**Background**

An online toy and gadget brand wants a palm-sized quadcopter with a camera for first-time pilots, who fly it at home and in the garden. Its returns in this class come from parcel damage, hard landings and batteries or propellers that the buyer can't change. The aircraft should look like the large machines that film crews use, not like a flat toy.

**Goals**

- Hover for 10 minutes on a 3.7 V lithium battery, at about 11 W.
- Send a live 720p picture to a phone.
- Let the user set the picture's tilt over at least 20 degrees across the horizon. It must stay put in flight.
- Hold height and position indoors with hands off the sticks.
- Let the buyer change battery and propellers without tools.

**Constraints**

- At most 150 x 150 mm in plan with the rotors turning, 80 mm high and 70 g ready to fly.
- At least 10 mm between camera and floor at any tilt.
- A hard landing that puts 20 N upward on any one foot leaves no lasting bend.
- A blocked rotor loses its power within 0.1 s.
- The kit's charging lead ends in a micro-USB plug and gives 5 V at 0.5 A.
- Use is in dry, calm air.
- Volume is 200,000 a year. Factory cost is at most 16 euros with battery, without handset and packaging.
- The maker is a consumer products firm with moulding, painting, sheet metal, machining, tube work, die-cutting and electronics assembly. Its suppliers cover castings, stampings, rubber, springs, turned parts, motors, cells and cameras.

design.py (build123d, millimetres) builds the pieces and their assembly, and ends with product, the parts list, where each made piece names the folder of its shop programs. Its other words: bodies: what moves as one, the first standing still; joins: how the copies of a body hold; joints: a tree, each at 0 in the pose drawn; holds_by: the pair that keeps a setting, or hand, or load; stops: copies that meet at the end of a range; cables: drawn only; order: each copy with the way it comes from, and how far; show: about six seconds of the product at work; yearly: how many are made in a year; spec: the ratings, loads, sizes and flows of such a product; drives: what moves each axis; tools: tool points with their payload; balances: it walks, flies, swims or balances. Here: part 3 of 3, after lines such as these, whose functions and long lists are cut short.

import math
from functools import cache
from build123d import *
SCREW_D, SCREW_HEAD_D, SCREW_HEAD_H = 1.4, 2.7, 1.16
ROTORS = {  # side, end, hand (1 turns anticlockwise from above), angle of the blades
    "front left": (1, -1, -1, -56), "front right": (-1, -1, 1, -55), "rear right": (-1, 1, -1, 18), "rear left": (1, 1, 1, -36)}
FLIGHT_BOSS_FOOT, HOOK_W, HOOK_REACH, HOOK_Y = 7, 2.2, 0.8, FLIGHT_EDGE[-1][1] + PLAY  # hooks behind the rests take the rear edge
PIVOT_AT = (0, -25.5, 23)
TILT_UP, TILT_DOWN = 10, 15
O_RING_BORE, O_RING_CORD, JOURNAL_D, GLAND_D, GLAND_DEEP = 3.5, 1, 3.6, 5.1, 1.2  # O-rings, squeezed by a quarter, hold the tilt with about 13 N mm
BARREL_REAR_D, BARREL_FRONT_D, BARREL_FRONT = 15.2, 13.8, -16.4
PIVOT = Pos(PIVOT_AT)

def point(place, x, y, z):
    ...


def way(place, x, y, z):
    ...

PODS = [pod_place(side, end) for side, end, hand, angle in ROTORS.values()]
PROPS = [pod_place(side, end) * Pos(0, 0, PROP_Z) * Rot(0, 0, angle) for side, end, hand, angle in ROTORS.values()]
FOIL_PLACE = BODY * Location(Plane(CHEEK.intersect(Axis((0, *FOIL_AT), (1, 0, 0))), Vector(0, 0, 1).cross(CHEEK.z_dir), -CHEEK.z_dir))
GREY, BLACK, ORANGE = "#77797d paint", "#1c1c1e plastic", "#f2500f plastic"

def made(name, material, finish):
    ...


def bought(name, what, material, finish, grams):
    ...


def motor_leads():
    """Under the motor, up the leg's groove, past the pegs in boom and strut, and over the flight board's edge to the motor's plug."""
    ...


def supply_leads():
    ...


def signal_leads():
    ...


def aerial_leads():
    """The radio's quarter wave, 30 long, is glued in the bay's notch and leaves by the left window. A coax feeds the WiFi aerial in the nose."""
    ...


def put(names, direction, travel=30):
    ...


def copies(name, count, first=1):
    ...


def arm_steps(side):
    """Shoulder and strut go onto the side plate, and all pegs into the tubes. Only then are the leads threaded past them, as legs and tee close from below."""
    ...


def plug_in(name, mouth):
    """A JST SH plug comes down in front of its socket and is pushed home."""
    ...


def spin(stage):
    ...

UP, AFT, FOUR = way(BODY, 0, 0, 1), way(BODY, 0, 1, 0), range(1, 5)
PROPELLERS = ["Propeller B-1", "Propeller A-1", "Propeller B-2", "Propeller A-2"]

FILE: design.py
MOTOR = "coreless motor 7 x 16, shaft 1, 3.7 V, 46000 rpm"
AERIAL = "2.4 GHz foil aerial 18 x 7, adhesive, with 0.81 coax and MHF III plug"
ARMS = [("left", 1, (1, 4)), ("right", 2, (2, 3))]  # side, number of its tubes, numbers of its pods
SCREWS = {"Pod": 6, "Tee": 6, "Chin": 8, "Nose": 5, "Belly": 4, "Lug": 5, "Tail": 5, "Post": 5, "Gimbal": 8, "Video board": 4, "Shoulder": 4, "Tab": 4, "Flight board": 5}
product = {
    "name": "Mini camera quadcopter",
    "yearly": 200000,
    "pieces": {
        **made("Lower shell", "ABS", GREY), **made("Top shell", "ABS", GREY), **made("Light guide", "PC", "#e6ebee plastic"),
        **made("Side plate left", "ABS", BLACK), **made("Side plate right", "ABS", BLACK), **made("Battery bay", "ABS", BLACK),
        **made("Shoulder left", "ABS", BLACK), **made("Shoulder right", "ABS", BLACK),
        **made("Battery tray", "ABS", ORANGE), **made("Battery lid", "ABS", ORANGE),
        **made("Cell pad", "foam", "black foam"), **made("Barometer foam", "foam", "black foam"),
        **made("Flight board", "FR4", "green"), **made("Video board", "FR4", "green"), **made("Charge board", "FR4", "green"),
        **made("Camera post", "ABS", BLACK), **made("Gimbal left", "ABS", BLACK), **made("Gimbal right", "ABS", BLACK), **made("Camera back", "ABS", BLACK),
        **made("Lens barrel", "ABS", BLACK), **made("Lens bezel", "ABS", "#6a6a6c plastic"), **made("Lens window", "PC", "clear"),
        **made("Boom", "aluminium 6063-T6", "#8c8c8e anodised aluminium"), **made("Strut", "aluminium 6063-T6", "#8c8c8e anodised aluminium"),
        **made("Tee upper left", "PA6", BLACK), **made("Tee lower left", "PA6", BLACK),
        **made("Tee upper right", "PA6", BLACK), **made("Tee lower right", "PA6", BLACK),
        **made("Pod cap", "PA6", BLACK), **made("Leg", "PA6", BLACK),
        **made("Propeller A", "PA6", "#3a3a3c plastic"), **made("Propeller B", "PA6", "#3a3a3c plastic"),
        **bought("Motor can", MOTOR, "steel, nickel plated", "nickel", 2.7), **bought("Motor shaft", MOTOR, "stainless steel", "steel", 0.15),
        **bought("Cell", "lithium polymer pouch cell 902035, 3.7 V, 600 mAh, 30 C, with 18 A protection circuit and 10k thermistor", "foil pouch, lithium polymer", "silver foil", 14),
        **bought("Power socket", "two-pole battery socket, 1 mm round contacts, 2.54 pitch, 9 A, 18 A for 10 s", "nylon, plated brass", "black plastic", 0.2),
        **bought("Power plug", "two-pole battery plug, 1 mm round pins, 2.54 pitch, 9 A, 18 A for 10 s", "nylon, plated brass", "black plastic", 0.2),
        **bought("Power switch", "tactile switch 3 x 2.5 x 1.6, surface mount, 1.5 N", "nylon, steel", "steel", 0.02),
        **bought("Signal socket", "JST SH socket SM04B-SRSS-TB, 4 poles, 1 A", "nylon", "#e8e2d0 plastic", 0.08),
        **bought("Signal plug", "JST SH plug SHR-04V-S, 4 poles, 1 A", "nylon", "white plastic", 0.05),
        **bought("Down camera socket", "JST SH socket SM06B-SRSS-TB, 6 poles, 1 A", "nylon", "#e8e2d0 plastic", 0.1),

        **bought("Down camera plug", "JST SH plug SHR-06V-S, 6 poles, 1 A", "nylon", "white plastic", 0.06),
        **bought("Motor socket", "Molex Pico-EZmate socket 78171-0002, 2 poles, 2.5 A", "nylon", "black plastic", 0.04),
        **bought("Motor plug", "Molex Pico-EZmate plug 78172-0002, 2 poles, 2.5 A", "nylon", "black plastic", 0.02),
        **bought("WiFi module", "WiFi module ESP32-S3-MINI-1U, 3.3 V 0.9 W", "FR4, steel shield", "steel", 1.2),
        **bought("WiFi aerial", AERIAL, "polyimide, copper", "black plastic", 0.1), **bought("Aerial plug", AERIAL, "plated brass", "brass", 0.03),
        **bought("Front camera", "camera module 8 x 8, 720p MJPEG at 15 frames/s, USB, 3.3 V 0.3 W", "plastic, glass", "black plastic", 0.5),
        **bought("Down camera", "camera module 8 x 8 with M7 lens, VGA, SPI, 3.3 V 0.2 W", "plastic, glass", "#3c3c3e plastic", 0.6),
        "Friction ring": {"bought": f"ORING {O_RING_BORE}x{O_RING_CORD}", "finish": "black rubber"},
        **{f"{name} screw": {"bought": f"TAPPING {SCREW_D}x{length}", "finish": "blackened steel" if name in ("Pod", "Tee", "Shoulder", "Tab", "Gimbal") else "nickel"} for name, length in SCREWS.items()},
    },
    "balances": True,
    "bodies": {
        "frame": ["Lower shell-1"],
        "camera": ["Camera back-1", "Lens barrel-1", "Lens bezel-1", "Lens window-1", "Front camera-1"],
        **{f"{name} rotor": [f"Motor shaft-{k}", PROPELLERS[k - 1]] for k, name in enumerate(ROTORS, 1)},
    },
    # ABS pieces are cemented with solvent, and the struts bonded with epoxy; cell, foams and foil aerial are self-adhesive
    # Crush ribs and flats, O-rings and the hooks on the flight board are drawn as they are before fitting
    "joins": [
        *([f"Motor can-{k}", f"Leg-{k}", "press"] for k in FOUR), *([PROPELLERS[k - 1], f"Motor shaft-{k}", "press"] for k in FOUR),
        *([f"Pod cap-{k}", f"Leg-{k}", "snap"] for k in FOUR),
        *([f"{half}-{k}", f"Boom-{n}", "clamp"] for name, n, pods in ARMS for k in pods for half in ("Pod cap", "Leg")),
        *([f"Tee {half} {name}-1", f"{held}-{n}", "clamp"] for name, n, pods in ARMS for half in ("upper", "lower") for held in ("Boom", "Strut")),
        *([f"Shoulder {name}-1", other, "glue"] for name, n, pods in ARMS for other in (f"Side plate {name}-1", f"Strut-{n}")),
        *([f"Signal plug-{k}", f"Signal socket-{k}", "press"] for k in (1, 2, 3)), *([f"Motor plug-{k}", f"Motor socket-{k}", "press"] for k in FOUR),
        ["Down camera plug-1", "Down camera socket-1", "press"], ["Aerial plug-1", "WiFi module-1", "press"], ["WiFi aerial-1", "Lower shell-1", "glue"],
        *([name, "Flight board-1", "solder"] for name in ("Signal socket-1", "Power switch-1", *copies("Motor socket", 4))),
        *([name, "Video board-1", "solder"] for name in ("Signal socket-2", "Signal socket-3", "Down camera socket-1", "WiFi module-1")),
        ["Barometer foam-1", "Top shell-1", "glue"], ["Light guide-1", "Top shell-1", "glue"], ["Down camera-1", "Lower shell-1", "glue"], ["Power plug-1", "Battery bay-1", "glue"],
        ["Battery lid-1", "Battery tray-1", "glue"], ["Battery lid-1", "Battery bay-1", "snap"], ["Cell-1", "Battery tray-1", "glue"], ["Cell pad-1", "Cell-1", "glue"],
        ["Gimbal left-1", "Gimbal right-1", "press"], ["Lens barrel-1", "Camera back-1", "glue"], ["Lens bezel-1", "Lens barrel-1", "glue"], ["Lens window-1", "Lens barrel-1", "glue"], ["Front camera-1", "Camera back-1", "glue"],
    ],
    "joints": [
        *({"name": f"{name} rotor", "type": "hinge", "on": "frame", "moves": f"{name} rotor", "at": place.position, "axis": way(place, 0, 0, 1)} for name, place in zip(ROTORS, PROPS)),
        {"name": "camera tilt", "type": "hinge", "on": "frame", "moves": "camera", "at": PIVOT_AT, "axis": [1, 0, 0], "range": [-TILT_UP, TILT_DOWN], "holds_by": ["Friction ring-1", "Camera back-1"]},
    ],
    # The power tab is a limb of the top shell that bends 0.35 mm onto the switch, and the bay's tongues bend 0.65 mm; both stand rigid here
    "stops": [{"joint": "camera tilt", "at": angle, "between": ["Camera back-1", "Gimbal left-1"]} for angle in (-TILT_UP, TILT_DOWN)],
    # direct drive: 15 g of thrust at 20500 rpm and 0.7 mN m in hover; 28 g at 28000 rpm and 1.3 mN m flat out, in bursts
    "drives": [{"joint": f"{name} rotor", "by": [f"Motor can-{k}", f"Motor shaft-{k}"], "rated": 0.001, "peak": 0.003, "speed": 168000} for k, name in enumerate(ROTORS, 1)],
    "tools": [{"on": "Lens window-1", "at": point(PIVOT, 0, BARREL_FRONT, 0), "payload_kg": 0}],
    # VBAT, 3.7 V, 3 A in hover, 7.5 A flat out, and 16 A for an instant if all four motors stand: cell (18 A), its protection circuit, power socket and plug, two 22 AWG leads, flight board.
    #   Each motor, 1 A in hover, 1.75 A flat out and 3.9 A at its peak torque: a low-side MOSFET (Q1 to Q4, 5.7 A) with flyback diode, its plug, two 30 AWG FEP leads through strut and boom.
    #   Two motors are clockwise (red plus, blue minus) and two anticlockwise (white plus, black minus); plus goes to VBAT, minus to the MOSFET.
    #   The controller reads a shunt under each MOSFET, and cuts a motor that takes over 2.5 A x throttle x VBAT / 3.7 V for 70 ms.
    #   A watchdog with its own clock resets the controller within 0.1 s if its program hangs.
    #   The power button wakes the controller; gate pull-downs keep the motors off. No brakes, encoders, fans or stop button.
    # 3 V, 0.06 A: regulator on the flight board, for controller, gyro, barometer, radio and lamps.
    # 3.3 V, 0.45 A: boost converter and regulator on the video board, good down to 2.5 V of VBAT, which the link lead brings (0.8 A then); WiFi module and both cameras.
    # The front camera is on the module's USB port (four wires) and the downward one on its SPI port (six).
    # 5 V, 0.45 A: micro-USB socket on the charge board, charger, two leads to the cell and one to its thermistor, which stops the charge outside 0 to 45 C.
    "cables": [*motor_leads(), *supply_leads(), *signal_leads(), *aerial_leads()],
    # The motors come with crimped contacts, which pass the pegs one by one and are clicked into their plugs behind the side plate.
    # The downward camera's plug lies over the tail wall while the video board goes in. The front camera's goes through the camera's back and up the post.
    # The gimbal, which would hide chin and nose screws from the driver, waits on that lead's slack in a nest of the fixture.
    "order": [
        *arm_steps(1), *arm_steps(-1),
        {"group": "flight board", "steps": [{"put": ["Flight board-1"]}, put(["Power switch-1", "Signal socket-1", *copies("Motor socket", 4)], UP)]},
        {"group": "airframe", "steps": [
            {"put": ["Battery bay-1"]}, put(["Power plug-1"], -UP), put(["@left arm"], (1, 0, 0)), put(["@right arm"], (-1, 0, 0)), put(copies("Lug screw", 2), -UP),
            {"put": ["@flight board"], "path": [-AFT * (HOOK_REACH + 0.2), UP * 30]}, put(copies("Flight board screw", 2), UP), put(copies("Motor plug", 4), UP)]},
        {"group": "barrel", "steps": [{"put": ["Lens barrel-1"]}, put(["Lens window-1"], (0, -1, 0)), put(["Lens bezel-1"], (0, 1, 0))]},
        {"group": "camera", "steps": [
            {"put": ["Camera back-1"]}, put(["Front camera-1"], (0, -1, 0)), put(["@barrel"], (0, -1, 0)), put(["Friction ring-1"], (1, 0, 0)), put(["Friction ring-2"], (-1, 0, 0))]},
        {"group": "gimbal", "steps": [{"put": ["Gimbal right-1"]}, put(["@camera"], (1, 0, 0)), put(["Gimbal left-1"], (1, 0, 0))]},
        {"group": "video board", "steps": [
            {"put": ["Video board-1"]}, put(["Signal socket-2", "Signal socket-3", "Down camera socket-1"], UP), put(["WiFi module-1"], -UP), put(["Aerial plug-1"], -UP)]},
        {"group": "top", "steps": [{"put": ["Top shell-1"]}, put(["Light guide-1", "Barometer foam-1"], -UP)]},
        {"group": "cell", "steps": [{"put": ["Cell-1"]}, put(["Cell pad-1"], AFT)]},
        {"group": "battery", "steps": [{"put": ["Battery tray-1"]}, put(["@cell"], UP), put(["Charge board-1", "Power socket-1"], UP), put(["Battery lid-1"], UP)]},
        {"put": ["Lower shell-1"]}, put(["Camera post-1"], -UP), put(copies("Post screw", 2), UP),
        put(["Down camera-1"], (0, 0, 1), 50), put(["@video board"], UP, 40), put(copies("Video board screw", 2), UP, 40),
        {"put": ["WiFi aerial-1"], "path": [way(FOIL_PLACE, 0, 0, 1), UP * 20]},
        plug_in("Down camera plug-1", AFT), plug_in("Signal plug-3", -AFT), plug_in("Signal plug-2", -AFT),
        put(["@airframe"], UP, 80), put(copies("Belly screw", 2), -UP), plug_in("Signal plug-1", -AFT),
        put(["@top"], UP), put([*copies("Chin screw", 2), "Nose screw-1"], -UP, 50), put(["Tail screw-1"], AFT),
        put(["@gimbal"], -UP), put(["Gimbal screw-1"], (1, 0, 0)), put(["@battery"], AFT, 60),
        *(put([name], way(place, 0, 0, 1)) for name, place in zip(PROPELLERS, PODS)),
    ],
    "show": [
        {"move": spin(1), "seconds": 1.5},
        {"move": {**spin(3), "camera tilt": TILT_DOWN}, "seconds": 1.5, "steady": True},
        {"move": {**spin(5), "camera tilt": -TILT_UP}, "seconds": 1.5, "steady": True},
        {"move": {**spin(6), "camera tilt": 0}, "seconds": 1.5},
    ],
    "spec": {"grams": 60, "size": [None, None, 70], "volts": 3.7, "watts": 11, "run_hours": 0.17},
}
